We sell kits and ready-built models to club flyers, and they keep asking for a large aerobatic biplane that arrives built.
We want a radio-controlled petrol biplane with a fixed tailwheel undercarriage, sold in the upper-middle price range: cost matters, but less than flying quality.

1. Volume: 150 a year.
2. Span at most 2.0 m, length at most 2.1 m. The wings come off for the car, and no wing piece may measure over 1.2 m in any direction.
3. Mass at most 9 kg, painted, with an empty tank. Wing loading at most 100 g/dm² with a full one.
4. It takes our contract engine: a 60 cc flat twin, 4 kW, 202 mm across the plugs, ports facing down. Four M5 bolts on a 64 mm square; the carburettor reaches 40 mm behind the mounting face. Propeller 22 x 8 inch.
5. It takes our stock servos: body 40 x 20 mm, holes 48 x 10 mm, 3.1 N·m at 7.4 V.
6. At least 500 ml of petrol.
7. It withstands 6 g pulls with a full tank, and landings on grass at 1.5 m/s sink without a permanent bend.
8. Travel each way: ailerons and elevators 25°, rudder 30°.
9. The balance point stays at least 5% of the mean chord ahead of the neutral point, tank full or empty.
10. The propeller clears the ground by 50 mm with the fuselage level.
11. Every part of the silencer stays 10 mm from anything that can char.
12. After refitting, left and right wings agree in incidence within 0.5°.
13. The pilot can stop the engine from the transmitter, and it stops if the radio signal fails.

We have a general model and light-fabrication workshop for wood, plastics, composites and metal, with a paint room, and the usual suppliers of stock, hardware, engines and electronics.

# The design

**What the numbers ask for**

With 600 ml of petrol, about 0.45 kg, and some allowance for paint and leads, I work with 9.7 kg in the air. At 100 g/dm² that needs 97 dm². Two wings of 1,800 mm span and 304 mm chord give 2 × 18.0 × 3.04 = 109 dm², or 89 g/dm². I could use the whole 2.0 m, but the same area then needs only a 274 mm chord. The section would shrink from 36 to 32 mm deep while the bending moment grows by a ninth, so I stay at 1,800 mm.

A 6 g pull is 9.7 × 9.81 × 6 = 571 N, or 143 N a panel. A landing at 1.5 m/s brings ½ × 9.7 × 1.5² = 10.9 J, which the legs must store.

**Wings that go in a car**

A one-piece upper wing would be 1.8 m long, so both wings split into left and right panels. The longest, an upper panel, measures 1.0 m across its diagonal. The wings are swept 9°, 346 mm apart, with the upper one 92 mm ahead.

Each pair of panels slides onto a 20 mm tube of 7075-T6 with a 1 mm wall. If I ignore the struts, the upper tube sees 143 N × 450 mm = 64 N·m at the centre. Over a section modulus of 270 mm³ that is 238 MPa, about half of yield. Outside the sleeves the spar takes over: two spruce caps of 8 × 5 mm with a 2 mm plywood web. At the lower wing's sleeve end I get 29 N·m, which over 29.9 mm between cap centres is 970 N, or 24 MPa. A 5 × 5 mm cap would see 39 MPa, about where spruce crushes.

The ribs stand at 75 mm pitch under a 0.4 mm plywood skin. Most outer ones are 2 mm balsa; the others, which hold sleeves, struts or servos or close the ends, are plywood. A dowel 110 mm ahead of the tube sets the lower panel's incidence, and a thumb screw keeps the panel on. The upper root ribs are bolted together between two bent aluminium cabane frames. Plywood struts join the wings further out.

I drive each side's ailerons with one servo in the lower wing and a link rod to the upper aileron. Four servos would add weight, and leads up to the top wing. I estimate 1.4 N·m on an aileron. Even if both take that, the 20 mm arm and 32 mm horn ask 2 × 1.4 × 20/32 = 1.75 N·m of a 3.1 N·m servo.

**Engine, heat and the balance point**

The fuselage is 206 mm wide, and its sides cannot run forward to the engine at full depth, because the cowl's chin rises and rounds in. A narrower plywood box, 104 mm wide, carries the 9 mm firewall instead. Its sides pass through the first former and end in the second, so the nose's weight goes into two frames. Standoffs and washers hold the engine 50 mm ahead of the firewall: the carburettor takes 40 mm, and a 36 mm hole behind it lets in air.

I first look for silencer space under the cylinders, but the cowl leaves only about 60 mm below the ports, and the canister alone is 60 mm in diameter, without any air round it. So a two-into-one header leads back to a canister lying in a tunnel in the bottom of the fuselage. The tunnel roof is lined with foil, and the tank's tray stands 6 mm above it, so no strap enters the hot side.

The tank could go in the engine box, but its fuel would then sit about 206 mm ahead of the balance point, and emptying it would move that point by 0.45 × 206 / 9.7 = 10 mm, over 3% of the chord. I put the tank's middle 100 mm behind the lower wing's nose, about 15 mm from the balance point, which then moves by less than 1 mm. The rudder servo stays under the canopy and pulls cables. In the tail, its 63 g would move the balance 4 mm aft, over a third of the room I have. The elevators keep their own servos in the tail, with short stiff rods.

**Standing on grass**

The undercarriage is one 5 mm strip of 7075-T6, 38 mm wide at the hips. I estimate 400 N a wheel in the specified landing. At the hip that is 400 × 153 / (38 × 5²/6) = 387 MPa, against a yield of about 500. The leg also prises the ends of its 6 mm mounting plate upwards, by my estimate with about 1,000 N each. The side frames therefore run on over the plate inside the cowl, as gussets that reach the leg's front edge. Behind, a leaf spring carries the tailwheel. Two light coil springs steer it from the rudder, so its knocks don't go straight to the servo.

**Making 150 a year**

Stamping dies and large moulds won't pay, so most of the airframe is laser-cut plywood and balsa, which ask for flat parts, tabs, and slots with at least 0.2 mm play. Sheeting bends one way only; the wing's nose has an inside radius of 10 mm, twenty-five times the skin. Spars and edge strips are sawn from one section with plain mitres. The 7075 springs get inside bends of five thicknesses.

The cowl is wider at the cylinders (252 mm) than at its rear (210 mm), so a one-piece forming would lock on its tool. I split it down the middle into two vacuum-formed ABS halves with 3° of draft, joined with glass tape. ABS softens near heat, so the header is wrapped and chin slots feed it air. The canopy and the deck behind it are formed too.

I buy the engine, propeller, spinner, exhaust, tank, radio, servos, hinges, ball links, tyres and hardware.

**Putting it together**

The silencer's bracket is bolted to the second former, and the engine box slides through the first former into the second. Formers and trays then go between the side frames. Silencer and engine go in while the frame is open; sheeting and decks follow. Next come the tail, undercarriage, tank and radio. Wing panels are framed, fitted with sleeves, and only then skinned. They go on with cabane, struts and link rods. Cowl, propeller and canopy come last.

**Check against the brief**

- Size: met. Span is 1,800 mm of the 2,000 allowed; length is 504 + 1,403 = 1,907 mm of 2,100; the longest wing piece is 1.0 m of 1.2 m.
- Mass: to be weighed on the first model. All in plywood, with a 0.5 mm skin, it would come to 9.25 kg with paint and leads, before glue. So most outer ribs, the rear formers and the tail frames, 0.48 litres, are balsa, about 0.5 kg a litre lighter, and the 3.2 m² of plywood skin is 0.4 mm thick, which takes off 0.32 litres at 0.7 kg. That saves 0.24 + 0.22 = 0.46 kg, and the silencer's bracket adds 0.03 kg. The bare pieces then come to 8.57 kg, and 8.82 kg with paint and leads, which leaves 0.18 kg for glue.
- Wing loading: met, at 89 g/dm² with a full tank.
- Engine and servo interfaces: met. The firewall has four 5.5 mm holes on a 64 mm square, the carburettor has 50 mm for its 40 mm, and the 252 mm cowl covers the 202 mm across the plugs. Servo cutouts are 41 × 21 mm, with holes at 48 × 10 mm.
- Fuel: met, 600 ml for the 500 ml asked.
- 6 g: to be tested. Tube and caps hold on paper; glue joints, the balsa parts and the thin skin need a load test.
- Landing: to be tested, with 387 MPa estimated in the leg.
- Travel: met. The ailerons reach at least 30°, the elevators 36° and the rudder 38°, where 25°, 25° and 30° are asked.
- Balance: likely met. Painted, I expect the balance point 85 mm behind the lower wing's nose and the neutral point at 111 to 119 mm, a margin of 9 to 11%. With plywood tail frames and a 0.5 mm skin it would lie at 103 mm, 7 mm too far back. Balsa takes 0.13 kg out of the tail frames' 0.27 litres, and the thinner skin 0.04 kg out of the tail, about 1,040 mm behind the balance point, which gives 0.17 × 1,040 / 9.7 = 18 mm. That leaves 11 mm, or 0.1 kg, for the tail's glue. Each model must be balanced before it flies.
- Propeller clearance: met, 65 mm against 50 mm with the fuselage level.
- Silencer clearance: met in distance for shell, outlet and boss, with the heat to be tested. The shell keeps 11 mm. Its outlet passes 8 mm from the undercarriage, where paint could char, so the undercarriage stays bare. Bolted straight to the plywood former, the mounting boss would stand 3 mm from it and could set it alight. So the former has a 34 mm hole round the 12 mm boss, which leaves (34 - 12) / 2 = 11 mm, and a 1 mm stainless steel bracket closes the hole and carries the boss between PTFE washers. How hot the bracket gets at the wood has to be tested. It touches the former, so the buyer still has to say whether the 10 mm apply to it too; if so, it needs 10 mm spacers that cannot char. The boss is only 9.5 mm long, so the silencer and the openings for its outlet would then have to move 10 mm forward, and the header be shortened to match.
- Incidence: to be tested. Play allows up to 0.42° between the lower panels and 0.44° between the upper ones, and any twist built into a panel adds to it. That leaves the upper pair 0.06°, or 0.3 mm over the chord, so closer holes for tube, dowel and keel bolts have to be worked out first.
- Engine stop: an optical cut-off in the ignition supply opens on command or when the radio's pulses fail. The workshop sets the receiver's failsafe to stop the engine when the signal is lost. To be tested on the running engine.
- Cost: not costed. Materials, bought parts and hours at 150 a year must be added up before the price is set.

Every open check holds up the model's release, landing, incidence and balance included. Four come first: the bracket's heat because of fire, the engine stop because a propeller that runs on can injure, the load test because of the balsa and the thin skin, and the weighing because so little is left for glue.

design.py (build123d, millimetres) builds the pieces and their assembly, and ends with product, the parts list, where each made piece names the folder of its shop programs. Its other words: bodies: what moves as one, the first standing still; joins: how the copies of a body hold; joints: a tree, each at 0 in the pose drawn; loops: pins that close a linkage; couples: gears, screws, belts and cables; rolls: how it runs on the floor; springs: their two ends; cables: drawn only; order: each copy with the way it comes from, and how far; show: about six seconds of the product at work; along: threaded on before the wire is fixed; yearly: how many are made in a year; spec: the ratings, loads, sizes and flows of such a product. Part 1 of 3:

FILE: design.py
"""Radio-controlled aerobatic biplane with a 60 cc petrol engine."""
from functools import cache
from math import asin, atan, atan2, cos, degrees, pi, radians, sin, tan

from build123d import *


# Sizes run from the lower wing's nose on the centre line: x forward, y to the left.
SKIN = 0.4
THIN, PLY, THICK, HEAVY = 2, 3, 6, 9  # sheet stock
PLAY, GLUE, TAB, BIG = 0.2, 0.1, 24, 3000  # play in slots, glue line and width of tabs
FORM_DRAFT = 3  # of the cowl
CLEAR = {2.2: 2.4, 3: 3.2, 4: 4.5, 5: 5.5, 6: 6.4}  # screw holes
PITCH = {3: 0.5, 4: 0.7, 5: 0.8, 6: 1}
PILOT = {2.2: 1.6, 3: 2, 4: 5.5}  # for tapping screws and tee nuts

# Wings; U runs forward and V outward, square to and along the swept nose
HALF_SPAN, SWEEP, STAGGER, GAP = 900, 9, 92, 346
AIRFOIL = [(10.5, 76, 1), (250, 14, 8), (1250, 6.5, 82)]  # radius, angle and flat from the nose back
HINGE_U, AILERON_V = -226, 275
HINGE_GAP, HINGE_D, BEVEL, REAR_SPAR_U, AILERON_SKIN_U, RIBLET_U = 1, 4, 35, -221, -232, -235
HINGE_BLOCK_U, LINK_EYE = (-208, -246), (-307, 5)  # the same eye on both ailerons makes a parallelogram
CAP_W, CAP_H, RIB_Y = 8, 5, range(75, HALF_SPAN, 75)
RIB_T = {RIB_Y[3]: 4}  # the rib that takes the joiner's end is thicker
HARD_RIBS = RIB_Y[5:8], RIB_Y[7:8]  # outer ribs of a lower and an upper panel that hold a servo or a strut; the rest are balsa
RIB_WINDOWS, INNER_RIB_WINDOWS = [(-27, 30, 16), (-128, 84, 19)], [(-46, 32, 18), (-188, 48, 13)]  # x, length, width
RIBLET_V, AILERON_HINGE_V = (AILERON_V + 1, 403, 670, 810), range(320, 906, 195)
JOINER_X, JOINER_D, JOINER_L, SLEEVE_D, SLEEVE_END = -155, 20, 659, 22, 333
DOWEL_X, DOWEL_D, DOWEL_L, DOWEL_TIP, LEAD_X, LEAD_D, WING_BOLT_X = -45, 6, 60, 1.5, -187, 12, -217
STRUT_Y, LUG_X, LUG_Z = RIB_Y[7] + 5 + GLUE, (-55, -185), 27
STRUT_T, LUG_W, LUG_FOOT, POCKET = 4, 18, 2, (28, 22)
STRUT_EDGES = [(-22, 10), (-75, 85)], [(-215, 5), (-150, 85)]  # front and rear of each flared end
CABANE_X, CABANE_FOOT_Z, CABANE_HEAD_Z, CABANE_KNEES, CABANE_BAR = (-20, -150), 148, GAP - 29, (173, 300), 20
LOCK_WASHER = (7.6, 4.4, 1.8)  # DIN 25201 wedge-lock pair for M4: outside, bore, thickness

# Fuselage
HALF, TAIL_HALF, FRONT, KNEE, KNEE_R, TAIL, TOP = 103, 8.1, 74, -440, 2000, -1177, 160
BELLY_Z, BELLY_RISE, THRUST_Z = -28, 1.7, 139
BELLY_OPENINGS = [(-19, 112, 136, 18), (-966, 14, 42, 1)]  # x, length, width, corner
HATCH_FRONT, HATCH_REAR = -172, -556  # the hatch reaches over the wing bolts
DECK = (HALF, 0, 182, 18, 3, 30)  # a section like the cowl's
CANOPY_ROWS = [(HATCH_FRONT - 0.5, 42, 0.97), (-220, 42, 0.97), (-270, 43, 0.97), (-320, 52, 0.85), (-370, 88, 0.6), (-425, 121, 0.6), (-490, 130, 0.6),
               (HATCH_REAR + 0.5, 122, 0.6)]  # x, height, fullness
SPINE_ROWS, SPINE_FRONT, SPINE_REAR, SPINE_FULL = [(HATCH_REAR,), (TAIL,)], 122, 28, 0.6
DECK_LAP, SHELL, CANOPY_WALL, BLOCK, CORNER, STERN_POST = 8, 0.7, 0.5, (36, 16, THICK), (15, 60), (10, 92)
FORMER_X = [47, -95, -268.5, HATCH_REAR - PLY / 2, -745, -928.5, HATCH_FRONT + PLY / 2]
TAB_Z, TAB_Y, TRAY_Z, TANK_Z, TAIL_BLOCK_X = (35, 120), 40, 75, 84, -1090
SIDE_WINDOWS = [(-46, 106, 72, 44), (-128, 50, 40, 52), (-128, 110, 40, 44), (-220, 58, 72, 72), (-335, 68, 108, 156), (-470, 70, 116, 148), (-652, 76, 166, 148), (-837, 79, 164, 142),
                (-1048, 136, 216, 28), (-966, 53, 54, 78), (-1046, 28, 92, 22), (-1124, 58, 44, 68)]  # x, z, length, height
FORMER_WINDOWS = [[(0, 122, 48, 10), (75, 27, 30, 60), (76, 126, 12, 12)], [(0, 132, 98, 88), (76, 128, 26, 72)], [(0, 150, 176, 132), (0, 28, 176, 72)],
                  [(0, 118, 152, 68), (0, 30, 152, 68), (0, 204, 92, 84)], [(0, 80, 106, 156), (0, 196, 66, 60)], [(0, 84, 58, 150), (0, 186, 38, 40)],
                  [(0, 136, 180, 88), (0, 30, 180, 84)]]  # y, z, width, height
CANOPY_SCREW_X, CANOPY_SCREW_Z = (-200, -399, -539), 135
BOX_HALF, BOX_WINDOW, BOX_HOLES, FIREWALL_X, FIREWALL_H = 52, (116, 64, 12), [(94, 47, 32), (8, 122, 22)], 214, 96  # engine box
BOX_TOP, BOX_TAB_Z, CORNER_Z = THRUST_Z + FIREWALL_H / 2, 108, 100
BOX_MIDDLE = ((FORMER_X[0] + PLY / 2 + FIREWALL_X - HEAVY) / 2, THRUST_Z)

# Cowl: x, half width, bottom, shoulder, slope of the crown, lower and upper corner radius
COWL_ROWS = [(FRONT, 105, -32.5, 183.5, 18, 3.5, 32), (120, 111, -27, 188, 14, 26, 32), (180, 118, -12, 189, 12, 40, 34), (240, 123, 11, 188, 11, 50, 36),
             (300, 126, 40, 187, 10, 62, 36), (343, 122, 63, 184, 10, 66, 36), (369, 110, 80, 179, 10, 60, 36), (381, 90, 91, 174, 12, 46, 34)]
COWL_REAR, COWL_NOSE_R, COWL_SCREW_X, COWL_SCREW_Y, COWL_SCREW_Z = 60, 6, 66, 65, 146
OUTLET_X, OUTLET_W, OUTLET_R, SLOTS, SLOT_X, SLOT_PITCH, SLOT_Y, SLOT = 153, 76, 10, 4, 322, 16.5, 38, (32, 7)
MOUTH = (87, 31, 26)  # half width, half height at the middle and at the end
DUCT, PLUG_NOTCH, TAPE, NEEDLES, NEEDLE_HOLE = (184, 72, 6), (212, 26, 8), (25, 0.4), (254, 150), 14  # baffles, seam tape and the way to the mixture needles
COWL_WALL, COWL_SEAM, LEG_SLOT_Y, LEG_SLOT_Z, LEG_SLOT_H = 1.5, 0.15, 88, -21.5, 11

# Tail; outlines run forward from and along each hinge line
TAIL_CORE, EDGING = 8, 8
ELEVATOR_X, STAB_Z, TAIL_T = -1116, 107, TAIL_CORE + 2 * SKIN
STAB_NOSE, STAB_KINK, STAB_SWEEP, STAB_EDGE, BALANCE_Y, BALANCE_GAP = 170, 80, 18, 248, 235, 3
ELEVATOR_CORNERS = [(-EDGING, 24), (-EDGING, BALANCE_Y + BALANCE_GAP), (0, BALANCE_Y + BALANCE_GAP), (99, 324), (99, 327), (-97, 327), (-124, 95)]
FIN_TOP, FIN_SWEEP, FIN_EDGE, FIN_POST, FIN_FOOT = 442, 45, 322, 17, 8
RUDDER_CORNERS, RUDDER_ROUND = [(-EDGING, 10), (-EDGING, 458), (-37, 486), (-132, 479), (-246, 22), (-80, 10)], 80
RAIL, TAIL_RIB, STAB_RIBS, ELEVATOR_RIBS, FIN_RIBS, RUDDER_RIBS = 4, 4, (-170, -30, 30, 170), (54.5, 165), (113, 200, 320), (45.5, 180, 330)
ELEVATOR_HINGE_Y = [(ELEVATOR_CORNERS[0][1] + ELEVATOR_CORNERS[1][1]) / 2 + 65 * k for k in (-1, 0, 1)]  # centred on the spar, so that it fits either way round
RUDDER_HINGE_Z = (25, 66, 233, 400)  # two hinges straddle the rudder horn
STAY_X, STAY_Y, STAY_Z, WIRE_HOLE = 4, 225, 380, 1.5  # bracing wires

# Undercarriage
GEAR_X, GEAR_W, GEAR_Z, GEAR_HIP, GEAR_KNEE, GEAR_FOOT_W = 94, 38, -18, 103, (237, -135), 26
GEAR_T, GEAR_BOLT_GRID = 5, (20, 134)
GEAR_FRONT, GEAR_SEAT, GUSSET = GEAR_X + GEAR_W / 2, GEAR_Z + THICK, (6, 42)  # the side frames bear on the gear plate with a gusset, this high at its toe and root
HARD_BEND = 5  # inside radius of the bends in both 7075-T6 springs, in thicknesses
WHEEL_X, WHEEL_Y, WHEEL_Z, WHEEL_D, WHEEL_W, HUB_D = 54, 256, -165, 82, 28, 34
HUB_W, AXLE_D, AXLE_PLAY, AXLE_FLATS, AXLE_CHAMFER, STUD_D, STUD_L = 24, 5, 0.12, 10, 0.6, 6, 14
GEAR_LINE = [(y * side, z) for side in (-1, 1) for y, z in [(GEAR_HIP, GEAR_Z - GEAR_T / 2), GEAR_KNEE, (GEAR_KNEE[0], WHEEL_Z - GEAR_FOOT_W / 2)][::side]]
LEAF_LINE, LEAF_W = [(-1111, 0), (-1170, 0), (-1244, -22), (-1268, -22)], 14  # tail spring, along the belly
LEAF_T, LEAF_SCREW_X, PIVOT_X, FORK_D, FORK_BEND = 4, (-1120, -1146), -1259, 3, 4.5
BUSH_D, BUSH_GRIP, BUSH_FLANGE, STEERING_X = 6, 0.04, 1, TAIL - 14
TRAIL, FORK_DROP, FORK_SIDE, TAILWHEEL_D, TAILWHEEL_W, TILLER_ARM = 16, 31, 14, 26, 9, 22
RIM, TYRE_FIT, COLLAR_W, TILLER_Z, SPRING_D, SPRING_WIRE, SPRING_STRETCH = 2, 0.97, 5, 11, 4.5, 0.7, 12
EAR_Y, EAR_T = TILLER_ARM - 5, 1.5  # the tiller's ends are thinned from both faces to take the springs' hooks
FORK_LINE = [(0, 0, TILLER_Z + 3), (0, 0, -13), (-TRAIL, FORK_SIDE, -FORK_DROP), (-TRAIL, -TAILWHEEL_W / 2 - COLLAR_W - 1, -FORK_DROP)]

# Power
SPINNER_X, SPINNER_D, SPINNER_L = 386, 100, 118
SPINNER_WALL, SPINNER_GAP, SPINNER_DRAFT = 1.5, 3, 1
PROP_PITCH, PROP_T, PROP_POSE = 203, 18, 10  # 22 x 8 inch
BLADE_STEP, BLADE_ROWS = 40, [(48, 1, 24), (41, 6, 12), (42, 8, 2.5), (45, 6, 1.3), (44, 5, 1.1), (40, 4, 1), (32, 3, 1), (16, 1.5, 1)]  # width, camber, edge
BACKPLATE_L, BACKPLATE_T, BACKPLATE_RIM, SPINNER_SCREW_Z = 10, 2.5, 4.5, 4.5
PROP_BORE, PROP_BOLT_R, PROP_WASHER = 10, 14.5, (20, 4)  # hub of a 50 to 60 cc engine
STANDOFF_D, STANDOFF_L, WASHER_D, WASHER_T, MOUNT_GRID, MOUNT_T = 12, 47, 24, 3, 64, 8
ENGINE_X, CYLINDER_X, FLANGE, PORT_Y, PORT_Z = FIREWALL_X + WASHER_T + STANDOFF_L, 311, (26, 44), 62, 103
CARBURETTOR, INTAKE_D, THROTTLE_X, CHOKE_X, CHOKE_THROW, CHOKE_HOLE = 32, 36, 244, 232, 60, 3.5
CANISTER_Z, CANISTER_D, CANISTER_ENDS, STUB_X, STUB_D = 29, 60, (-80, 140), 129, 16
PIPE_D, COUPLER_X, HEAT_GAP, FOIL, WRAP, INSULATOR_D, INSULATOR_T = 25, 167, 11, 0.2, 1.5, 8, 3
BOSS_D, BRACKET_D, BRACKET_R, BRACKET_T = 12, 60, 25, 1  # the silencer's rear mount
TANK, TANK_X, PACK, CUT_OFF, STRAP_W = (120, 84, 66), -100, (66, 36, 20), (36, 18, 8), 15  # the tank lies close to the balance point

# Controls
SERVO, SERVO_HOLES, SERVO_SHAFT, ARM_TOP = (40, 20, 37), (48, 10), 10, 19  # standard servo
ARM, HORN, AILERON_HORN = 20, 28, 32
HORN_T, HORN_FOOT, EYE_R, THROW, THROTTLE_THROW = 3, 26, 4.5, 60, 45
BALL_SEAT, LINK_L, ROD_D, ROD_THREAD, PUSHROD_L, LINK_ROD_L = 5, 20, 3, 15, 76, 336  # M3 ball links
SERVO_U, SERVO_V, SERVO_Z, TAIL_SERVO = -115, 516, -15, (-1029, 76)
CABLE_EXIT, CABLE_SLOT = (-1048, 54), (96, 5)  # for the rudder wires
SWITCH, SWITCH_HOLES, SWITCH_X, SWITCH_Z = (18, 10, 12), 30, (-242, -200), 112
HOSE_X, HOSE_Z, HOSE_D, GROMMET_D, KNOB = (28, 8), 100, 5, 8, (18, 126)
VENT_TAIL, VENT_FILTER = (Vector(22, 108, -26), Vector(-57, 105, -88)), (9, 20)  # the vent hose trails under the belly
BATTERY_X, BATTERY_Y, RECEIVER_X, THROTTLE_SERVO_X, RUDDER_SERVO_X = -133, 70, -395, 136, -480
HORN_V, ELEVATOR_HORN_Y, RUDDER_HORN_Z = SERVO_V + ARM - BALL_SEAT - HORN_T / 2, ELEVATOR_RIBS[0], RUDDER_RIBS[0]

UP, DOWN = (Align.CENTER, Align.CENTER, Align.MIN), (Align.CENTER, Align.CENTER, Align.MAX)
CUT, KEEP = Mode.SUBTRACT, Mode.INTERSECT
FORWARD, LEFT, OVER, SWEPT = Rot(Y=90), Rot(X=-90), Rot(X=180), Rot(Z=SWEEP)
SLANT, RAKE = 1 / cos(radians(SWEEP)), tan(radians(SWEEP))


def pair(*places):
    """Each place on the left, and then each mirrored on the right."""
    return [*places, *(Location((p.position.X, -p.position.Y, p.position.Z), (-p.orientation.X, p.orientation.Y, -p.orientation.Z)) for p in places)]


def side_at(x, z=0):
    """A place on the fuselage's left side, with its z pointing out."""
    taper = atan((HALF - TAIL_HALF) / (KNEE - TAIL))
    run = max(KNEE + KNEE_R * tan(taper / 2) - x, 0)
    turn = min(asin(run / KNEE_R), taper)
    return Pos(x, HALF - KNEE_R * (1 - cos(turn)) - (run - KNEE_R * sin(turn)) * tan(turn), z) * Rot(Z=degrees(turn)) * LEFT


def toward(ball, other):
    """The place of a ball link whose shank points at another ball."""
    way, axis = (other.position - ball.position).normalized(), ball.z_axis.direction
    return Plane(ball.position, way, axis - way * axis.dot(way)).location


# Places
WINGS = [Pos(), Pos(STAGGER, 0, GAP)]
PANELS = [wing * side for wing in WINGS for side in (Pos(), OVER)]  # lower left, lower right, upper left, upper right
ROOT_Y = [HALF + PLY, PLY]
BELLY = Pos(Z=BELLY_Z) * Rot(Y=BELLY_RISE)
STAB, FIN = Pos(ELEVATOR_X, 0, STAB_Z), Pos(TAIL - HINGE_GAP) * Rot(X=90)
AILERON_HINGES = [Pos(HINGE_U, v) * LEFT for v in AILERON_HINGE_V]
ELEVATOR_HINGES, RUDDER_HINGES = ([Pos(Y=y) * LEFT for y in row] for row in (ELEVATOR_HINGE_Y, RUDDER_HINGE_Z))
HINGES = [*(p * SWEPT * h for p in PANELS for h in AILERON_HINGES), *(STAB * h for h in pair(*ELEVATOR_HINGES)), *(FIN * h for h in RUDDER_HINGES)]
LUGS = [[Pos(x - STRUT_Y * RAKE, STRUT_Y - (STRUT_T + THIN) / 2) * Rot(X=turn) for x in LUG_X] for turn in (0, 180)]
STRUT_BOLTS = [Pos((wing * lug * Pos(Z=LUG_Z)).position) * Pos(Y=THIN / 2 + STRUT_T) * LEFT for wing, lugs in zip(WINGS, LUGS) for lug in lugs]
INSIDE = Pos(Z=-SKIN - PLY)
WING_BOLTS = pair(side_at(WING_BOLT_X) * INSIDE * OVER)
BRACKET = Pos(FORMER_X[1] + PLY / 2, 0, CANISTER_Z) * FORWARD
BRACKET_SCREWS = [BRACKET * Pos(Z=BRACKET_T) * p for p in PolarLocations(BRACKET_R, 4, 45)]
CANISTER_SEATS = [BRACKET * Pos(Z=BRACKET_T), BRACKET * OVER]
CANISTER_BOSS = Pos(FORMER_X[1] + PLY / 2 + BRACKET_T + INSULATOR_T) * FORWARD
CABANE_FEET = [side_at(x, CABANE_FOOT_Z) for x in CABANE_X]
CABANE_HEADS = [Pos(x, PLY + THIN, CABANE_HEAD_Z) * LEFT for x in CABANE_X]
CANOPY_SCREWS = [side_at(x, CANOPY_SCREW_Z) for x in CANOPY_SCREW_X]
COWL_SEAT = side_at(COWL_SCREW_X, COWL_SCREW_Z)
COWL_SCREWS = [COWL_SEAT * Pos(Z=COWL_ROWS[0][1] - HALF + PLAY / 2),
               Pos(COWL_SCREW_X, COWL_SCREW_Y, COWL_ROWS[0][2] - PLAY - (COWL_ROWS[0][1] - COWL_SCREW_Y + 3) * tan(radians(FORM_DRAFT))) * OVER]
SWITCHES, HOSE_HOLES, CHOKE_KNOB = [side_at(x, SWITCH_Z) for x in SWITCH_X], [side_at(x, HOSE_Z) for x in HOSE_X], side_at(*KNOB)
GEAR_BOLTS = [Pos(GEAR_X, 0, GEAR_Z - GEAR_T) * p * OVER for p in GridLocations(*GEAR_BOLT_GRID, 2, 2)]
WHEELS = pair(Pos(WHEEL_X, WHEEL_Y, WHEEL_Z) * LEFT)
PIVOT = BELLY * Pos(PIVOT_X, 0, LEAF_LINE[-1][1])
TAILWHEEL = PIVOT * Pos(-TRAIL, 0, -FORK_DROP) * LEFT
FORK_COLLARS = [PIVOT * Pos(Z=-LEAF_T - BUSH_FLANGE) * OVER, TAILWHEEL * OVER * Pos(Z=TAILWHEEL_W / 2 + PLAY)]
WHEEL_COLLARS = [wheel * Pos(Z=HUB_W / 2 + PLAY) for wheel in WHEELS]
SET_SCREWS = [collar * Pos(d / 2 + 4, 0, COLLAR_W / 2) * FORWARD
              for d, collars in [(AXLE_D - AXLE_PLAY, WHEEL_COLLARS), (FORK_D, [*FORK_COLLARS, PIVOT * Pos(Z=TILLER_Z - COLLAR_W / 2) * Rot(Z=180)])] for collar in collars]
STEERING = Pos(STEERING_X, 0, RUDDER_CORNERS[0][1] - THIN / 2)
SPRING_ENDS = [((STEERING * Pos(-3.4, y)).position, (PIVOT * Pos(3.6, y, TILLER_Z)).position) for y in (TILLER_ARM, -TILLER_ARM)]
SHAFT = Pos(SPINNER_X, 0, THRUST_Z) * FORWARD * Rot(Z=PROP_POSE)
PROP_BOLTS = list(PolarLocations(PROP_BOLT_R, 4, 45))
SPINNER_SCREWS = [p * Pos(Z=SPINNER_SCREW_Z) * FORWARD for p in PolarLocations(SPINNER_D / 2 + 0.15, 4, 45)]
MOUNTS = [Pos(FIREWALL_X, 0, THRUST_Z) * FORWARD * p for p in GridLocations(MOUNT_GRID, MOUNT_GRID, 2, 2)]
PORT_BOLTS = [Pos(CYLINDER_X, 0, PORT_Z - 4) * p * OVER for p in pair(Pos(Y=PORT_Y - 17), Pos(Y=PORT_Y + 17))]
VENT = Plane(VENT_TAIL[0], z_dir=VENT_TAIL[1] - VENT_TAIL[0]).location * Pos(Z=35)
FLOOR_Z = THRUST_Z - FIREWALL_H / 2 + PLY
TANK_STRAPS = [Pos(TANK_X + side * TANK[0] / 4, 0, TANK_Z) for side in (-1, 1)]
PACKS = [*pair(Pos(BATTERY_X, BATTERY_Y, TANK_Z)), Pos(RECEIVER_X, 0, TRAY_Z), Pos(THROTTLE_SERVO_X, -BOX_HALF, THRUST_Z) * Rot(X=90)]  # radio batteries, ignition battery, receiver, ignition unit
SERVOS = [*pair(SWEPT * Pos(SERVO_U, SERVO_V, SERVO_Z) * Rot(Y=180)), *pair(side_at(*TAIL_SERVO) * Pos(Z=PLY)),
          Pos(THROTTLE_SERVO_X, BOX_HALF, THRUST_Z) * LEFT, Pos(RUDDER_SERVO_X, 0, TRAY_Z)]
ARMS = [servo * Pos(SERVO_SHAFT, 0, ARM_TOP) for servo in SERVOS]  # ailerons, elevators, throttle, rudder
THROTTLE = Pos(THROTTLE_X, BOX_HALF + ARM_TOP, THRUST_Z) * LEFT
CHOKE = Pos(CHOKE_X, CARBURETTOR / 2 + HORN_T, THRUST_Z) * LEFT * Rot(Z=-CHOKE_THROW / 2)
CHOKE_EYE = (CHOKE * Pos(0, ARM, -HORN_T / 2)).position
ON_ARM, ON_HORN = Pos(0, ARM, BALL_SEAT), LEFT * Pos(Z=HORN_T / 2 + BALL_SEAT)
ARM_BALLS = [*pair(ARMS[0] * ON_ARM), *pair(ARMS[2] * ON_ARM), ARMS[4] * ON_ARM]
HORN_BALLS = [*pair(SWEPT * Pos(HINGE_U, HORN_V, -AILERON_HORN) * ON_HORN), *pair(STAB * Pos(0, ELEVATOR_HORN_Y, -HORN) * OVER * ON_HORN), THROTTLE * ON_ARM,
              *(ball for wing in WINGS for ball in pair(wing * SWEPT * Pos(LINK_EYE[0], HORN_V, LINK_EYE[1]) * ON_HORN))]
RODS = [*zip(ARM_BALLS, HORN_BALLS), *zip(HORN_BALLS[5:], HORN_BALLS[7:])]
ROD_ENDS = [toward(*ends[::way]) for ends in RODS for way in (1, -1)]

# The model stands nose up on its three wheels.
WHEELBASE = Vector(WHEEL_X, 0, WHEEL_Z) - TAILWHEEL.position

NOSE_UP = Rot(Y=degrees(atan(WHEELBASE.Z / WHEELBASE.X) - asin((WHEEL_D - TAILWHEEL_D) / 2 / WHEELBASE.length)))
STANCE = Pos(Z=WHEEL_D / 2 - (NOSE_UP * WHEELS[0]).position.Z) * NOSE_UP


# ---- Shapes that several pieces share

def strip(profile, start, end, mitres=(0, 0), hinges=()):
    """A moulding along y, mitred at its ends and drilled for hinges."""
    with BuildPart() as part:
        with BuildSketch(Plane.XZ):
            add(profile)
        extrude(amount=BIG, both=True)
        for y, mitre, keep in zip((start, end), mitres, (Keep.TOP, Keep.BOTTOM)):
            split(bisect_by=Plane(Pos(Y=y) * Rot(Z=-mitre) * LEFT), keep=keep)
        for hinge in hinges:
            add(hinge * hinge_hole(), mode=CUT)
    return part.part


def tube(outside, inside, length):
    with BuildPart() as part:
        Cylinder(outside / 2, length, align=UP)
        if inside:
            Hole(inside / 2)
    return part.part


def hinge_hole():
    return FORWARD * Pos(Z=-20) * tube(HINGE_D, 0, 40)


def servo_seat():
    """Cutout and pilot holes for a standard servo."""
    with BuildPart() as part:
        Box(SERVO[0] + 1, SERVO[1] + 1, 14)
        with GridLocations(*SERVO_HOLES, 2, 2):
            Cylinder(PILOT[2.2] / 2, 14)
    return part.part


# ---- Wings

@cache
def airfoil(inset=0, front=1, rear=-BIG):
    """The symmetrical section square to the nose, between two stations."""
    with BuildSketch() as sketch:
        with BuildLine():
            at, way = (-inset, 0), (0, 1)
            for radius, angle, flat in AIRFOIL:
                arc = JernArc(at, way, radius - inset, angle)
                at, way = PolarLine(arc @ 1, flat, direction=arc % 1) @ 1, arc % 1
            Polyline(at, (at.X, -1), (-inset, -1), (-inset, 0))
        make_face()
        with Locations((rear, 0)):
            Rectangle(front - rear, BIG, align=Align.MIN, mode=KEEP)
        mirror(about=Plane.XZ)
    return sketch.sketch

CREST = airfoil(SKIN).edges().sort_by(Axis.Y)[-1].center()
TRAILING_EDGE = Vector(airfoil(SKIN / 2).vertices().group_by(Axis.X)[0].sort_by(Axis.Y)[-1])


def streamwise(profile):
    return Plane.XZ.to_local_coords(section(SWEPT * strip(profile, -100, 100), Plane.XZ))


def wing_skin(upper):
    with BuildPart() as part:
        add(SWEPT * strip(airfoil(rear=HINGE_U + HINGE_GAP) - airfoil(SKIN), ROOT_Y[upper] * SLANT + 0.1, HALF_SPAN * SLANT, (SWEEP, SWEEP)))
        with Locations(LUGS[upper]):
            Box(LUG_W + 2 * PLAY, THIN + 2 * PLAY, LUG_Z, align=UP, mode=CUT)
        if not upper:
            with Locations(SERVOS[0]):
                Box(SERVO[0] + 16, SERVO[1] + 2, 10, mode=CUT)
    return part.part


def make_lower_left_skin():
    return wing_skin(False)


def make_lower_right_skin():
    return wing_skin(False).mirror(Plane.XZ)


def make_upper_left_skin():
    return wing_skin(True)


def make_upper_right_skin():
    return wing_skin(True).mirror(Plane.XZ)


@cache
def plain_rib(thickness):
    outline = Pos(RAKE * (THIN - thickness) / 2) * streamwise(airfoil(SKIN + RAKE * THIN / 2, rear=REAR_SPAR_U + RAKE * (thickness - THIN / 2)))
    with BuildPart() as part:
        with BuildSketch(Plane.XZ):
            add(outline)
        extrude(amount=thickness / 2, both=True)
    return part.part


def make_tip_rib():
    return plain_rib(THIN)


def make_rib(joiner_y=None):
    """Notched for the spar caps and halved into the web; the inner ribs carry the joiner's sleeve."""
    thickness = RIB_T.get(joiner_y, THIN)
    slack = 3 * PLAY + RAKE * (thickness - THIN)
    with BuildPart() as part:
        add(plain_rib(thickness))
        with BuildSketch(Plane.XZ):
            with Locations((CREST.X * SLANT, 0)):
                Rectangle(THIN + slack, CREST.Y, align=(Align.CENTER, Align.MAX))
                with GridLocations(0, 2 * CREST.Y, 1, 2):
                    Rectangle(CAP_W + slack, 2 * CAP_H)
            for x, length, width in INNER_RIB_WINDOWS if joiner_y else RIB_WINDOWS:
                with Locations((x, 0)):
                    SlotOverall(length, width)
            if joiner_y:
                with Locations((JOINER_X + joiner_y * RAKE, 0)):
                    Circle((SLEEVE_D + PLAY) / 2)
            if joiner_y == RIB_Y[1]:
                with Locations((DOWEL_X + joiner_y * RAKE, 0)):
                    Circle((DOWEL_D + PLAY) / 2)
        extrude(amount=thickness, both=True, mode=CUT)
    return part.part


def make_root_rib(upper):
    """The lower one takes dowel and tee nut; the upper one has a keel for the cabane."""
    outline = Pos(-ROOT_Y[upper] * RAKE) * streamwise(airfoil())
    keel = [(x - STAGGER, CABANE_HEAD_Z - GAP, CLEAR[4]) for x in CABANE_X]
    with BuildPart() as part:
        with BuildSketch(Plane.XZ):
            add(outline)
            if upper:
                with Locations([(x, z / 2) for x, z, _ in keel]):
                    SlotCenterToCenter(GAP - CABANE_HEAD_Z, 24, rotation=90)
            for x, z, d in [(JOINER_X, 0, SLEEVE_D + PLAY), *(keel if upper else [(DOWEL_X, 0, DOWEL_D + 0.1), (LEAD_X, 0, LEAD_D), (WING_BOLT_X, 0, PILOT[4])])]:
                with Locations((x, z)):
                    Circle(d / 2, mode=CUT)
        extrude(amount=PLY)
    return part.part


def spar(profile, upper, hinges=()):
    return strip(profile, ROOT_Y[upper] * SLANT, (HALF_SPAN - THIN) * SLANT, (SWEEP, SWEEP), hinges)


def make_spar_cap(upper):
    return spar(Pos(CREST.X) * Rectangle(CAP_W, CAP_H), upper)


def make_rear_spar(upper):
    return spar(airfoil(SKIN, REAR_SPAR_U, HINGE_U + HINGE_GAP), upper, AILERON_HINGES)


def make_web(upper):
    start, end = (y * SLANT - CREST.X * RAKE for y in (ROOT_Y[upper], HALF_SPAN - THIN))
    with BuildPart() as part:
        with Locations((CREST.X, (start + end) / 2)):
            Box(THIN, end - start - 2 * PLAY, 2 * (CREST.Y - CAP_H))
        for y in RIB_Y if upper else RIB_Y[1:]:
            with Locations((CREST.X, y * SLANT - CREST.X * RAKE)):
                Box(2 * THIN, RIB_T.get(y, THIN) + 3 * PLAY, CREST.Y, align=UP, mode=CUT)
    return part.part


def make_trailing_edge(upper):
    return strip(airfoil(0, HINGE_U + HINGE_GAP), ROOT_Y[upper] * SLANT, AILERON_V - 2, (SWEEP, 0))


def bevelled(profile, apex):
    """The profile with the vee that lets a control surface swing."""
    return profile & Polygon((apex, 0), (apex - 50 * tan(radians(BEVEL)), 50), (apex - 50 * tan(radians(BEVEL)), -50), align=None)


def make_aileron_spar():
    return strip(bevelled(airfoil(SKIN, rear=RIBLET_U), HINGE_U), AILERON_V, HALF_SPAN * SLANT, (0, SWEEP), AILERON_HINGES)


def make_aileron_skin(slot=None):
    """Runs forward from the trailing edge; a slot at the front passes the drive horn, one at the rear the link horn."""
    width, tip = AILERON_SKIN_U - TRAILING_EDGE.X, HALF_SPAN * SLANT - TRAILING_EDGE.X * RAKE
    with BuildPart() as part:
        with BuildSketch():
            Polygon((0, AILERON_V), (width, AILERON_V), (width, tip - width * RAKE), (0, tip), align=None)
            if slot:
                with Locations((width if slot == "front" else 0, HORN_V)):
                    Rectangle(60, HORN_T + PLAY, mode=CUT)
        extrude(amount=SKIN / 2, both=True)
    return part.part


def horn(root, *lobes, thickness=HORN_T):
    """A plate that lies within a control surface, with lobes: (eye, front of the foot, rear of the foot)."""
    with BuildPart() as part:
        with BuildSketch(Plane.XZ):
            add(root)
            for eye, front, rear in lobes:
                across = (Vector(eye) - (Vector(front) + Vector(rear)) / 2).normalized().rotate(Axis.Z, 90 if eye[1] < 0 else -90) * EYE_R
                Polygon(*[front, rear, Vector(eye) - across, Vector(eye) + across][::1 if eye[1] < 0 else -1], align=None)
                with Locations(eye):
                    Circle(EYE_R)
                    Circle(CLEAR[3] / 2, mode=CUT)
        extrude(amount=thickness / 2, both=True)
    return part.part


def make_riblet():
    return horn(airfoil(SKIN, RIBLET_U, -285), thickness=THIN)


def make_link_horn(*lobes):
    return horn(airfoil(SKIN, RIBLET_U, -292), *lobes, (LINK_EYE, (-272, 2), (-292, 0)))


def make_aileron_horn():
    return make_link_horn(((HINGE_U, -AILERON_HORN), (RIBLET_U - 2, -6), (-260, -4)))


def make_hinge_block(fixed):
    """Takes the rest of a hinge's shank, ahead of the rear spar or behind the aileron's spar."""
    with BuildPart() as part:
        add(horn(airfoil(SKIN, HINGE_BLOCK_U[0], REAR_SPAR_U) if fixed else airfoil(SKIN, RIBLET_U, HINGE_BLOCK_U[1]), thickness=HEAVY))
        add(Pos(HINGE_U) * hinge_hole(), mode=CUT)
    return part.part


def make_servo_plate():
    with BuildPart() as part:
        plank = Pos(SERVO_U, SERVO_Z + PLY / 2) * Face.make_rect(2 * (CREST.X - CAP_W / 2 - SERVO_U), PLY)
        add(SWEPT * strip(plank, (RIB_Y[5] + THIN / 2) * SLANT, (RIB_Y[6] - THIN / 2) * SLANT, (SWEEP, SWEEP)))
        add(SERVOS[0] * servo_seat(), mode=CUT)
    return part.part


def make_servo_doubler():
    with BuildPart() as part:
        Box(SERVO[0] + 18, SERVO[1] + 8, PLY, align=DOWN)
        add(servo_seat(), mode=CUT)
    return part.part


def make_strut_lug():
    with BuildPart() as part:
        with BuildSketch(Plane.XZ):
            SlotCenterPoint((0, (LUG_FOOT + LUG_Z) / 2), (0, LUG_Z), LUG_W)
            with Locations((0, LUG_Z), (0, 7), (0, 0)):  # the lower holes key the epoxy
                Circle(CLEAR[3] / 2, mode=CUT)
        extrude(amount=THIN / 2, both=True)
    return part.part


def make_lug_pocket(cheek=False):
    """Glued to the rib and covered by its cheek; it is filled with epoxy and the lug is pushed down onto its floor."""
    with BuildPart() as part:
        with BuildSketch(Plane.XZ):
            Rectangle(*POCKET)
            if not cheek:
                SlotCenterPoint((0, LUG_Z), (0, LUG_FOOT + PLAY / 2), LUG_W + PLAY, mode=CUT)
        extrude(amount=THIN / 2, both=True)
    return part.part


def make_strut():
    wing = Pos(-STRUT_Y * RAKE) * streamwise(airfoil(-1))
    front, rear = ([(x - STRUT_Y * RAKE + z * STAGGER / GAP, z) for x, z in [*edge, *((x, GAP - z) for x, z in edge[::-1])]] for edge in STRUT_EDGES)
    with BuildPart() as part:
        with BuildSketch(Plane.XZ) as blade:
            Polygon(*front, *rear[::-1], align=None)
            fillet(blade.vertices().filter_by_position(Axis.Y, LUG_Z, GAP - LUG_Z), 60)
            with Locations((0, 0), (STAGGER, GAP)):
                add(wing, mode=CUT)
        extrude(amount=STRUT_T / 2, both=True)
        with Locations([Pos(Y=-STRUT_Y) * bolt for bolt in STRUT_BOLTS]):
            Hole(CLEAR[3] / 2)
    return part.part


def bent(points, radius, thickness):
    """The section of a strip that is bent through these points of its middle line."""
    with BuildSketch() as sketch:
        with BuildLine():
            FilletPolyline(points, radius=radius + thickness / 2)
        trace(line_width=thickness)
    return sketch.sketch


def make_cabane():
    """An N-shaped frame that leans in from the fuselage side to the upper root ribs."""
    foot, head = Vector(0, HALF + THIN / 2, CABANE_KNEES[0]), Vector(0, PLY + THIN / 2, CABANE_KNEES[1])
    pitch = CABANE_X[0] - CABANE_X[1]
    a, b = (pitch - CABANE_BAR) / 2, (head - foot).length / 2 - 10
    with BuildPart() as part:
        with BuildSketch(Plane.YZ):
            add(bent([(foot.Y, CABANE_FOOT_Z - 9), (foot.Y, foot.Z), (head.Y, head.Z), (head.Y, CABANE_HEAD_Z + 9)], 3 * THIN, THIN))
        extrude(amount=(pitch + CABANE_BAR) / 2, both=True)
        with BuildSketch(Plane((foot + head) / 2, (1, 0, 0), Vector(1, 0, 0).cross(head - foot))) as windows:
            Polygon((-a, 22 - b), (a - 14, b), (-a, b), align=None)
            Polygon((-a, -2 * b), (a, -2 * b), (a, b - 6), (-a, -b), align=None)
            fillet(windows.vertices(), 4)
        extrude(amount=b, both=True, mode=CUT)
        with Locations([Pos(x, 0, z) * LEFT for x in (-pitch / 2, pitch / 2) for z in (CABANE_FOOT_Z, CABANE_HEAD_Z)]):
            Hole(CLEAR[4] / 2)
    return part.part


def make_joiner():
    return tube(JOINER_D, JOINER_D - 2, JOINER_L)


def make_sleeve(upper):
    return tube(SLEEVE_D, JOINER_D + 2 * PLAY, SLEEVE_END - ROOT_Y[upper] + PLY)


def make_sleeve_plug():
    return tube(JOINER_D + PLAY, 0, PLY)


def make_dowel():
    with BuildPart() as part:
        Cylinder(DOWEL_D / 2, DOWEL_L, align=UP)
        chamfer(part.edges().sort_by(Axis.Z)[0], DOWEL_TIP)
    return part.part


# ---- Fuselage

@cache
def plan(inset=0, front=FRONT, rear=TAIL):
    """The fuselage seen from above, between two stations."""
    beyond = side_at(TAIL - 20).position
    with BuildSketch() as sketch:
        Polygon((FRONT + 20, HALF), (KNEE, HALF), (beyond.X, beyond.Y), (beyond.X, -beyond.Y), (KNEE, -HALF), (FRONT + 20, -HALF), align=None)
        fillet(sketch.vertices().group_by(Axis.X)[1], KNEE_R)
        if inset:
            offset(amount=-inset)
        with Locations(((front + rear) / 2, 0)):
            Rectangle(front - rear, BIG, mode=KEEP)
    return sketch.sketch


def arched(half, bottom, shoulder, crown, low_radius, high_radius, inset=0, draft=0):
    """Section of the front deck and the cowl: flat below, crowned above."""
    knee, lean = (half - high_radius) / 2, tan(radians(draft))
    top = shoulder + (half - knee) * tan(radians(crown))
    corners = [(half, bottom), (half, shoulder), (knee, top), (0, top + knee * lean), (0, bottom - half * lean)]
    with BuildSketch() as sketch:
        Polygon(corners, align=None)
        for corner, radius in zip(corners, (low_radius, high_radius, (knee - 2) / tan(radians(crown - draft) / 2))):
            fillet(sketch.vertices().sort_by_distance(corner)[0], radius)
        mirror(about=Plane.YZ)
        if inset:
            offset(amount=-inset)
    return sketch.sketch


def hood(x, height=None, fullness=SPINE_FULL, inset=0):
    """Section of the canopy or, without a height, of the spine behind it."""
    height = height or SPINE_FRONT + (SPINE_REAR - SPINE_FRONT) * (x - HATCH_REAR) / (TAIL - HATCH_REAR)
    half, top = side_at(x).position.Y - inset, TOP + height - inset
    with BuildSketch() as sketch:
        with BuildLine():
            Bezier((half, TOP), (half * fullness, top), (0, top))
            Bezier((0, top), (-half * fullness, top), (-half, TOP))
            Line((-half, TOP), (half, TOP))
        make_face()
    return sketch.sketch


def side_layer(outer, inner):
    """One layer of the left side, with all that passes through it."""
    with BuildPart() as part:
        extrude(Pos(Z=TOP) * (plan(outer) - plan(inner)), 2 * TOP, dir=(0, 0, -1))
        split(bisect_by=Plane(LEFT))
        split(bisect_by=Plane(BELLY).offset(SKIN))
        split(bisect_by=Plane(side_at(TAIL) * FORWARD))
        holes = [(side_at(x), d) for x, d in [(JOINER_X, JOINER_D + PLAY), (DOWEL_X, DOWEL_D + PLAY), (LEAD_X, LEAD_D), (WING_BOLT_X, CLEAR[4])]]
        holes += [(p, PILOT[4]) for p in CABANE_FEET] + [(p, (PILOT if outer else CLEAR)[3]) for p in [*CANOPY_SCREWS, COWL_SEAT]]
        for place, d in holes:
            with Locations(place):
                Cylinder(d / 2, 14, mode=CUT)
        chord = STAB_NOSE + TAIL_T / 2
        with Locations(side_at(ELEVATOR_X + chord / 2, STAB_Z)):
            Box(chord + 2, TAIL_T + PLAY, 8, mode=CUT)
        with Locations(side_at(*CABLE_EXIT)):
            Box(*CABLE_SLOT, 8, rotation=(0, 0, -4), mode=CUT)
        add(SERVOS[2] * servo_seat(), mode=CUT)
    return part.part


def service_holes():
    """For the two switches, the grommets of the vent and the filler, and the choke knob."""
    with BuildPart() as part:
        with Locations(SWITCHES):
            Box(SWITCH[0] + 1, SWITCH[1] + 1, 14)
            with GridLocations(SWITCH_HOLES, 0, 2, 1):
                Cylinder(PILOT[2.2] / 2, 14)
        with Locations(*HOSE_HOLES, CHOKE_KNOB):
            Cylinder(GROMMET_D / 2, 14)
    return part.part


def make_switch_doubler():
    with BuildPart() as part:
        with Locations(side_at(sum(SWITCH_X) / 2, SWITCH_Z) * INSIDE):
            Box(SWITCH_X[1] - SWITCH_X[0] + SWITCH_HOLES + 14, SWITCH[1] + 9, PLY, align=DOWN)
        add(service_holes(), mode=CUT)
    return part.part


@cache
def make_left_frame():
    """Notched for the gear plate, over which it runs on inside the cowl to the front of the leg."""
    with BuildPart() as part:
        add(side_layer(SKIN, SKIN + PLY))
        with BuildSketch(Plane.XZ.offset(SKIN - HALF)):
            Polygon((FRONT, GEAR_SEAT), (GEAR_FRONT, GEAR_SEAT), (GEAR_FRONT, GEAR_SEAT + GUSSET[0]), (FRONT, GEAR_SEAT + GUSSET[1]), align=None)
        extrude(amount=PLY)
        with Locations((FORMER_X[0] + PLY / 2 - PLAY, 0, GEAR_SEAT)):
            Box(BIG, BIG, THICK + PLAY, align=(Align.MIN, Align.MIN, Align.MAX), mode=CUT)
        add(service_holes(), mode=CUT)
        for x, z, length, height in SIDE_WINDOWS:
            with BuildSketch(side_at(x, z)):
                RectangleRounded(length, height, min(length, height) / 4)
            extrude(amount=8, both=True, mode=CUT)
        with Locations([side_at(x - 0.2 * (x < KNEE), z) for x in FORMER_X for z in TAB_Z]):
            Box(PLY + 3 * PLAY, TAB + PLAY, 8, mode=CUT)
    return part.part


def make_right_frame():
    return make_left_frame().mirror(Plane.XZ)


def make_side(left):
    with BuildPart() as part:
        add(side_layer(0, SKIN))
        with Locations((HATCH_FRONT, 0, TOP - DECK_LAP)):
            Box(BIG, BIG, BIG, align=Align.MIN, mode=CUT)
        if left:
            add(service_holes(), mode=CUT)
        else:
            mirror(about=Plane.XZ, mode=Mode.REPLACE)
    return part.part


def make_belly():
    with BuildPart() as part:
        with BuildSketch():
            add(plan())
            for x, *size in BELLY_OPENINGS:
                with Locations((x, 0)):
                    RectangleRounded(*size, mode=CUT)
        extrude(amount=SKIN)
        with Locations(*pair(Pos(COWL_SCREW_X, COWL_SCREW_Y)), *(Pos(x) for x in LEAF_SCREW_X)):
            Hole(CLEAR[3] / 2)
    return part.part


def make_longeron():
    with BuildPart() as part:
        extrude(plan(SKIN + PLY, FRONT - 1, TAIL_BLOCK_X) - plan(SKIN + PLY + THICK), THICK / 2, both=True)
        split(bisect_by=Plane(LEFT))
    return part.part


def make_tail_block():
    with BuildPart() as part:
        extrude(plan(SKIN + PLY, TAIL_BLOCK_X, TAIL + FIN_POST - 1.5), HEAVY, dir=(0, 0, 1))
        with Locations([Pos(x) for x in LEAF_SCREW_X]):
            Hole(PILOT[3] / 2)
    return part.part


def make_stern_post():
    """A tapered strip that joins both side frames to the fin's post."""
    rear = FIN.position.X + FIN_POST
    return strip(plan(SKIN + PLY, rear + STERN_POST[0], rear), STAB_Z - STERN_POST[1] + RAIL, STAB_Z + RAIL)


def make_corner_block():
    side, length = CORNER
    return strip(Polygon((0, 0), (side, 0), (side, THIN), (THIN, side), (0, side), align=None), 0, length)


def make_screw_block():
    """Has a pilot hole at each end, so that it may be glued in either way round."""
    pitch = BLOCK[0] - BLOCK[1]
    with BuildPart() as part:
        with Locations((pitch / 2, 0)):
            Box(*BLOCK, align=DOWN)
            with GridLocations(pitch, 0, 2, 1):
                Hole(PILOT[3] / 2)
    return part.part

def make_former(number):
    """1 and 2 carry the engine box and close the silencer tunnel, 3 and 4 carry the radio tray, and 7 stands at the front of the hatch."""
    x, wall = FORMER_X[number - 1] - PLY / 2, BOX_HALF - PLY / 2
    half, bottom = side_at(x).position.Y - SKIN - PLY - 0.05, BELLY_Z - x * tan(radians(BELLY_RISE)) + SKIN
    slots = [] if number in (5, 6) else [(TAB_Y, (TANK_Z if number == 7 else TRAY_Z) - PLY / 2, TAB, PLY)]
    slots += {1: [(TAB_Y, GEAR_Z + THICK / 2, TAB, THICK), (wall, TAB_Z[0], PLY, TAB), (wall, (TRAY_Z + BOX_TOP) / 2, PLY, BOX_TOP - TRAY_Z)],
              2: [(0, TANK_Z - PLY + TAB, 2 * (BOX_HALF - PLY), 2 * TAB), (wall, BOX_TAB_Z, PLY, TAB)]}.get(number, [])
    with BuildPart() as part:
        with BuildSketch(Plane.YZ):
            if number != 3:
                add(arched(*DECK, SKIN + 0.1) if x > HATCH_REAR else hood(x, inset=SHELL + 0.1))
                split(bisect_by=Plane(Pos(Y=TOP) * LEFT))
                split(bisect_by=Plane.YZ)
            with Locations((0, bottom)):
                Rectangle(half, TOP - bottom, align=Align.MIN)
            with Locations([(half, z) for z in TAB_Z]):
                Rectangle(2 * PLY - PLAY, TAB)
            for y, z, width, height in [*slots, (half, bottom, 2 * THICK, 2 * THICK)]:
                with Locations((y, z)):
                    Rectangle(width + PLAY, height + PLAY, mode=CUT)
            for y, z, width, height in FORMER_WINDOWS[number - 1]:
                with Locations((y, z)):
                    RectangleRounded(width, height, min(width, height) / 4, mode=CUT)
            if number <= 2:
                with Locations((0, CANISTER_Z)):
                    Circle((CANISTER_D if number == 1 else BOSS_D) / 2 + HEAT_GAP, mode=CUT)
            if number == 2:
                with Locations((0, CANISTER_Z)), PolarLocations(BRACKET_R, 4, 45):
                    Circle(CLEAR[3] / 2, mode=CUT)
            mirror(about=Plane.YZ)
        extrude(amount=PLY / 2, both=True)
    return part.part


def strap_slots(places, width):
    with BuildSketch() as sketch:
        with Locations([(p.position.X, p.position.Y) for p in places]), GridLocations(0, width + PLY, 1, 2):
            Rectangle(STRAP_W + 2, PLY)
    return sketch.sketch


def tray(front, rear, width):
    """A floor between two formers, with its tabs."""
    with BuildSketch() as sketch:
        with Locations(((front + rear) / 2, 0)):
            Rectangle(front - rear - PLY, width)
            with GridLocations(0, 2 * TAB_Y, 1, 2):
                Rectangle(front - rear + PLY, TAB)
    return sketch.sketch


def make_tunnel_roof():
    with BuildPart() as part:
        with BuildSketch(Plane.XY.offset(TRAY_Z)):
            add(tray(*FORMER_X[:2], 2 * (HALF - SKIN - PLY) - PLAY))
        extrude(amount=-PLY)
    return part.part


def make_tank_tray():
    """Stands clear of the tunnel's roof, so that the straps pass on its cool side; the batteries lie beside the tank."""
    with BuildPart() as part:
        with BuildSketch(Plane.XY.offset(TANK_Z)):
            add(tray(FORMER_X[1], FORMER_X[6], 2 * (BATTERY_Y + PACK[1] / 2 + 8)))
            with Locations((FORMER_X[1], 0)):
                Rectangle(PLY, BIG, mode=CUT)
            with Locations((TANK_X, 0)):
                Rectangle(TANK[0], 2 * (BOX_HALF - PLY))
                with GridLocations(TANK[0] / 2, 0, 2, 1):
                    RectangleRounded(36, 56, 9, mode=CUT)
            add([strap_slots(TANK_STRAPS, TANK[1]), strap_slots(PACKS[:2], PACK[1])], mode=CUT)
        extrude(amount=-PLY)
    return part.part


def make_radio_tray():
    with BuildPart() as part:
        with BuildSketch(Plane.XY.offset(TRAY_Z)):
            add(tray(*FORMER_X[2:4], 2 * TAB_Y + TAB + 8))
            add(strap_slots(PACKS[2:3], PACK[1]), mode=CUT)
            with Locations([(RUDDER_SERVO_X, y) for y in (-32, 32)]):
                SlotOverall(116, 26, mode=CUT)
            with Locations((RECEIVER_X + 75, 0)):
                RectangleRounded(76, 84, 19, mode=CUT)
        extrude(amount=-PLY)
        add(SERVOS[5] * servo_seat(), mode=CUT)
    return part.part


def make_gear_plate():
    """Runs through both side frames, whose gussets take the leg's upward push."""
    rear, front, half = FORMER_X[0] + PLY / 2, GEAR_FRONT + 5, HALF - SKIN
    with BuildPart() as part:
        with BuildSketch(Plane.XY.offset(GEAR_Z)):
            Polygon((rear, 0), (front, 0), (front, half - 5), (GEAR_FRONT, half), (rear, half), align=None)
            with Locations((rear, TAB_Y)):
                Rectangle(2 * PLY, TAB)
            with Locations((STUB_X, 0)):
                Circle(STUB_D / 2 + HEAT_GAP, mode=CUT)
            with Locations((GEAR_X, BOX_HALF - PLY / 2)):
                Rectangle(TAB + PLAY, PLY + PLAY, mode=CUT)
                with GridLocations(TAB + PLY, 0, 2, 1):
                    Circle(CLEAR[4] / 2, mode=CUT)  # round ends keep the mortise from starting a crack
            mirror(about=Plane.XZ)
        extrude(amount=THICK)
        with Locations(GEAR_BOLTS):
            Hole(PILOT[4] / 2)
    return part.part


def make_box_side():
    """Runs from the firewall through former 1 and along the tunnel's roof into former 2, and has a tenon in the gear plate."""
    (face, rear), foot = (x + PLY / 2 for x in FORMER_X[:2]), GEAR_Z + THICK
    with BuildPart() as part:
        with BuildSketch(Plane.XZ):
            Polygon((face, foot), (GEAR_X + GEAR_W / 2, foot), (FIREWALL_X + 8, FLOOR_Z - 15), (FIREWALL_X + 8, BOX_TOP), (face - PLY, BOX_TOP),
                    (rear, BOX_TAB_Z + TAB / 2), (rear, TRAY_Z), (face, TRAY_Z), align=None)
            with Locations((face, TAB_Z[0]), (rear, BOX_TAB_Z)):
                Rectangle(2 * PLY, TAB)
            with Locations((GEAR_X, foot)):
                Rectangle(TAB, 2 * THICK)
            with Locations((FIREWALL_X - HEAVY / 2, THRUST_Z)), GridLocations(0, FIREWALL_H / 2, 1, 2):
                Rectangle(HEAVY + PLAY, TAB + PLAY, mode=CUT)
            with Locations(BOX_MIDDLE), GridLocations(4 * TAB, FIREWALL_H - PLY, 2, 2):
                Rectangle(TAB + PLAY, PLY + PLAY, mode=CUT)
            for x, z, radius in BOX_HOLES:
                with Locations((x, z)):
                    Circle(radius, mode=CUT)
            add(strap_slots([Pos(THROTTLE_SERVO_X, THRUST_Z)], PACK[1]), mode=CUT)
        extrude(amount=PLY / 2, both=True)
        add(Pos(Y=-BOX_HALF) * SERVOS[4] * servo_seat(), mode=CUT)
    return part.part


def make_box_deck(roof):
    """The roof's window lets in the carburettor's air and a spanner for the engine nuts."""
    with BuildPart() as part:
        with BuildSketch():
            with Locations((BOX_MIDDLE[0], 0)):
                Rectangle(2 * (FIREWALL_X - HEAVY - BOX_MIDDLE[0]), 2 * (BOX_HALF - PLY))
                with GridLocations(4 * TAB, 0, 2, 1):
                    Rectangle(TAB, 2 * BOX_HALF)
                if roof:
                    RectangleRounded(*BOX_WINDOW, mode=CUT)
        extrude(amount=PLY / 2, both=True)
    return part.part


def foil(front, rear):
    """Bright aluminium under a floor, which turns back the exhaust's heat."""
    with BuildPart() as part:
        with BuildSketch():
            with Locations(((front + rear) / 2, 0)):
                Rectangle(front - rear - 2 * PLY, 2 * (BOX_HALF - PLY - 1))
        extrude(amount=-FOIL)
    return part.part


def make_tunnel_foil():
    return foil(*FORMER_X[:2])


def make_box_foil():
    return foil(FIREWALL_X - HEAVY, FORMER_X[0])


def make_firewall():
    with BuildPart() as part:
        with BuildSketch(Plane.YZ):
            Rectangle(2 * (BOX_HALF - PLY), FIREWALL_H)
            with GridLocations(0, FIREWALL_H / 2, 1, 2):
                Rectangle(2 * BOX_HALF, TAB)
            with GridLocations(MOUNT_GRID, MOUNT_GRID, 2, 2):
                Circle(CLEAR[5] / 2, mode=CUT)
            Circle(INTAKE_D / 2, mode=CUT)  # intake air and fuel line
            with Locations((CHOKE_EYE.Y, -ARM)):
                Circle(CHOKE_HOLE / 2, mode=CUT)  # the choke cable's sheath is glued in here
        extrude(amount=-HEAVY)
    return part.part


def make_front_deck():
    with BuildPart() as part:
        with BuildSketch(Plane.YZ.offset(HATCH_FRONT)):
            add(arched(*DECK) - arched(*DECK, SKIN))
        extrude(amount=FRONT - HATCH_FRONT)
        split(bisect_by=Plane.XY.offset(TOP - DECK_LAP))
    return part.part


def hooded(rows, inset=0):
    with BuildPart() as part:
        for row in rows:
            with BuildSketch(Plane.YZ.offset(row[0])):
                add(hood(*row, inset=inset))
        loft()
    return part.part


def shell(rows, wall):
    with BuildPart() as part:
        add(hooded(rows))
        add(hooded(rows, wall), mode=CUT)
        split(bisect_by=Plane.XY.offset(TOP + GLUE))
    return part.part


def make_canopy():
    return shell(CANOPY_ROWS, CANOPY_WALL)


def make_turtle_deck():
    with BuildPart() as part:
        add(shell(SPINE_ROWS, SHELL))
        with BuildSketch(Pos(FIN.position)):
            SlotCenterToCenter(2 * FIN_ROOT.X, TAIL_T + PLAY)
        extrude(amount=FIN_TOP, mode=CUT)
    return part.part


def make_canopy_frame():
    (front, *_), (rear, *_) = CANOPY_ROWS[0], CANOPY_ROWS[-1]
    outline = Pos(Z=-TOP - PLY) * section(hooded(CANOPY_ROWS, CANOPY_WALL + GLUE), Plane.XY.offset(TOP + PLY))
    with BuildPart() as part:
        with BuildSketch(Plane.XY.offset(TOP)):
            add(outline)
            add(plan(16, front - 15, rear + 24), mode=CUT)
        extrude(amount=PLY)
        with Locations(pair(*CANOPY_SCREWS)):
            Box(BLOCK[1] + PLAY, BIG, 2 * (SKIN + PLY + THICK + PLAY), mode=CUT)
    return part.part


@cache
def cowl_body(inset):
    """The left half, solid, with the lip of the mouth that passes the shaft and the cooling air."""
    nose, (half, middle, end) = COWL_ROWS[-1][0], (size - inset for size in MOUTH)
    front = Plane(Pos(nose - inset - 0.5) * Rot(Z=FORM_DRAFT) * FORWARD)
    with BuildPart() as part:
        for x, *size in COWL_ROWS:
            with BuildSketch(Plane.YZ.offset(x - inset / 2 * (x - FRONT) / (nose - FRONT))):
                add(arched(*size, inset, FORM_DRAFT))
        loft()
        split(bisect_by=Plane(LEFT).offset(COWL_SEAM / 2))
        split(bisect_by=front, keep=Keep.BOTTOM)
        fillet(part.faces().filter_by(front).edges().sort_by(Axis.Y)[1:], COWL_NOSE_R - inset)
        with BuildSketch(Plane((SPINNER_X - SPINNER_GAP, 0, THRUST_Z), (0, 1, 0), (1, 0, 0))) as mouth:
            Polygon((COWL_SEAM / 2, -middle), (half, -end), (half, end), (COWL_SEAM / 2, middle), align=None)
            fillet(mouth.vertices().group_by(Axis.X)[-1], end - 1)
        extrude(amount=-10)
        fillet(part.edges(Select.NEW).filter_by(front).filter_by_position(Axis.Y, 1, BIG), 3 if inset else 2)
        extrude(part.faces().sort_by(Axis.X)[0], FRONT - COWL_REAR)
    return part.part


@cache
def cowl_shell():
    with BuildPart() as part:
        add(cowl_body(0))
        add(cowl_body(COWL_WALL), mode=CUT)
        with BuildSketch():
            with Locations((COWL_REAR, 0)):
                RectangleRounded(2 * (OUTLET_X - COWL_REAR), OUTLET_W, OUTLET_R)
            with Locations((SLOT_X, SLOT_Y)), GridLocations(SLOT_PITCH, 0, SLOTS, 1):
                SlotOverall(*SLOT, rotation=90)
        extrude(amount=PORT_Z, both=True, mode=CUT)
        with BuildSketch(Pos(GEAR_X - GEAR_W / 2, LEG_SLOT_Y, LEG_SLOT_Z) * LEFT):
            SlotCenterToCenter(2 * GEAR_W, LEG_SLOT_H)
        extrude(amount=HALF, mode=CUT)
        with Locations(COWL_SCREWS):
            Hole(CLEAR[3] / 2, 5)
    return part.part


def make_left_cowl():
    with BuildPart() as part:
        add(cowl_shell())
        with Locations(Pos(NEEDLES[0], 0, NEEDLES[1]) * LEFT):
            Hole(NEEDLE_HOLE / 2)
    return part.part


def make_right_cowl():
    return cowl_shell().mirror(Plane.XZ)
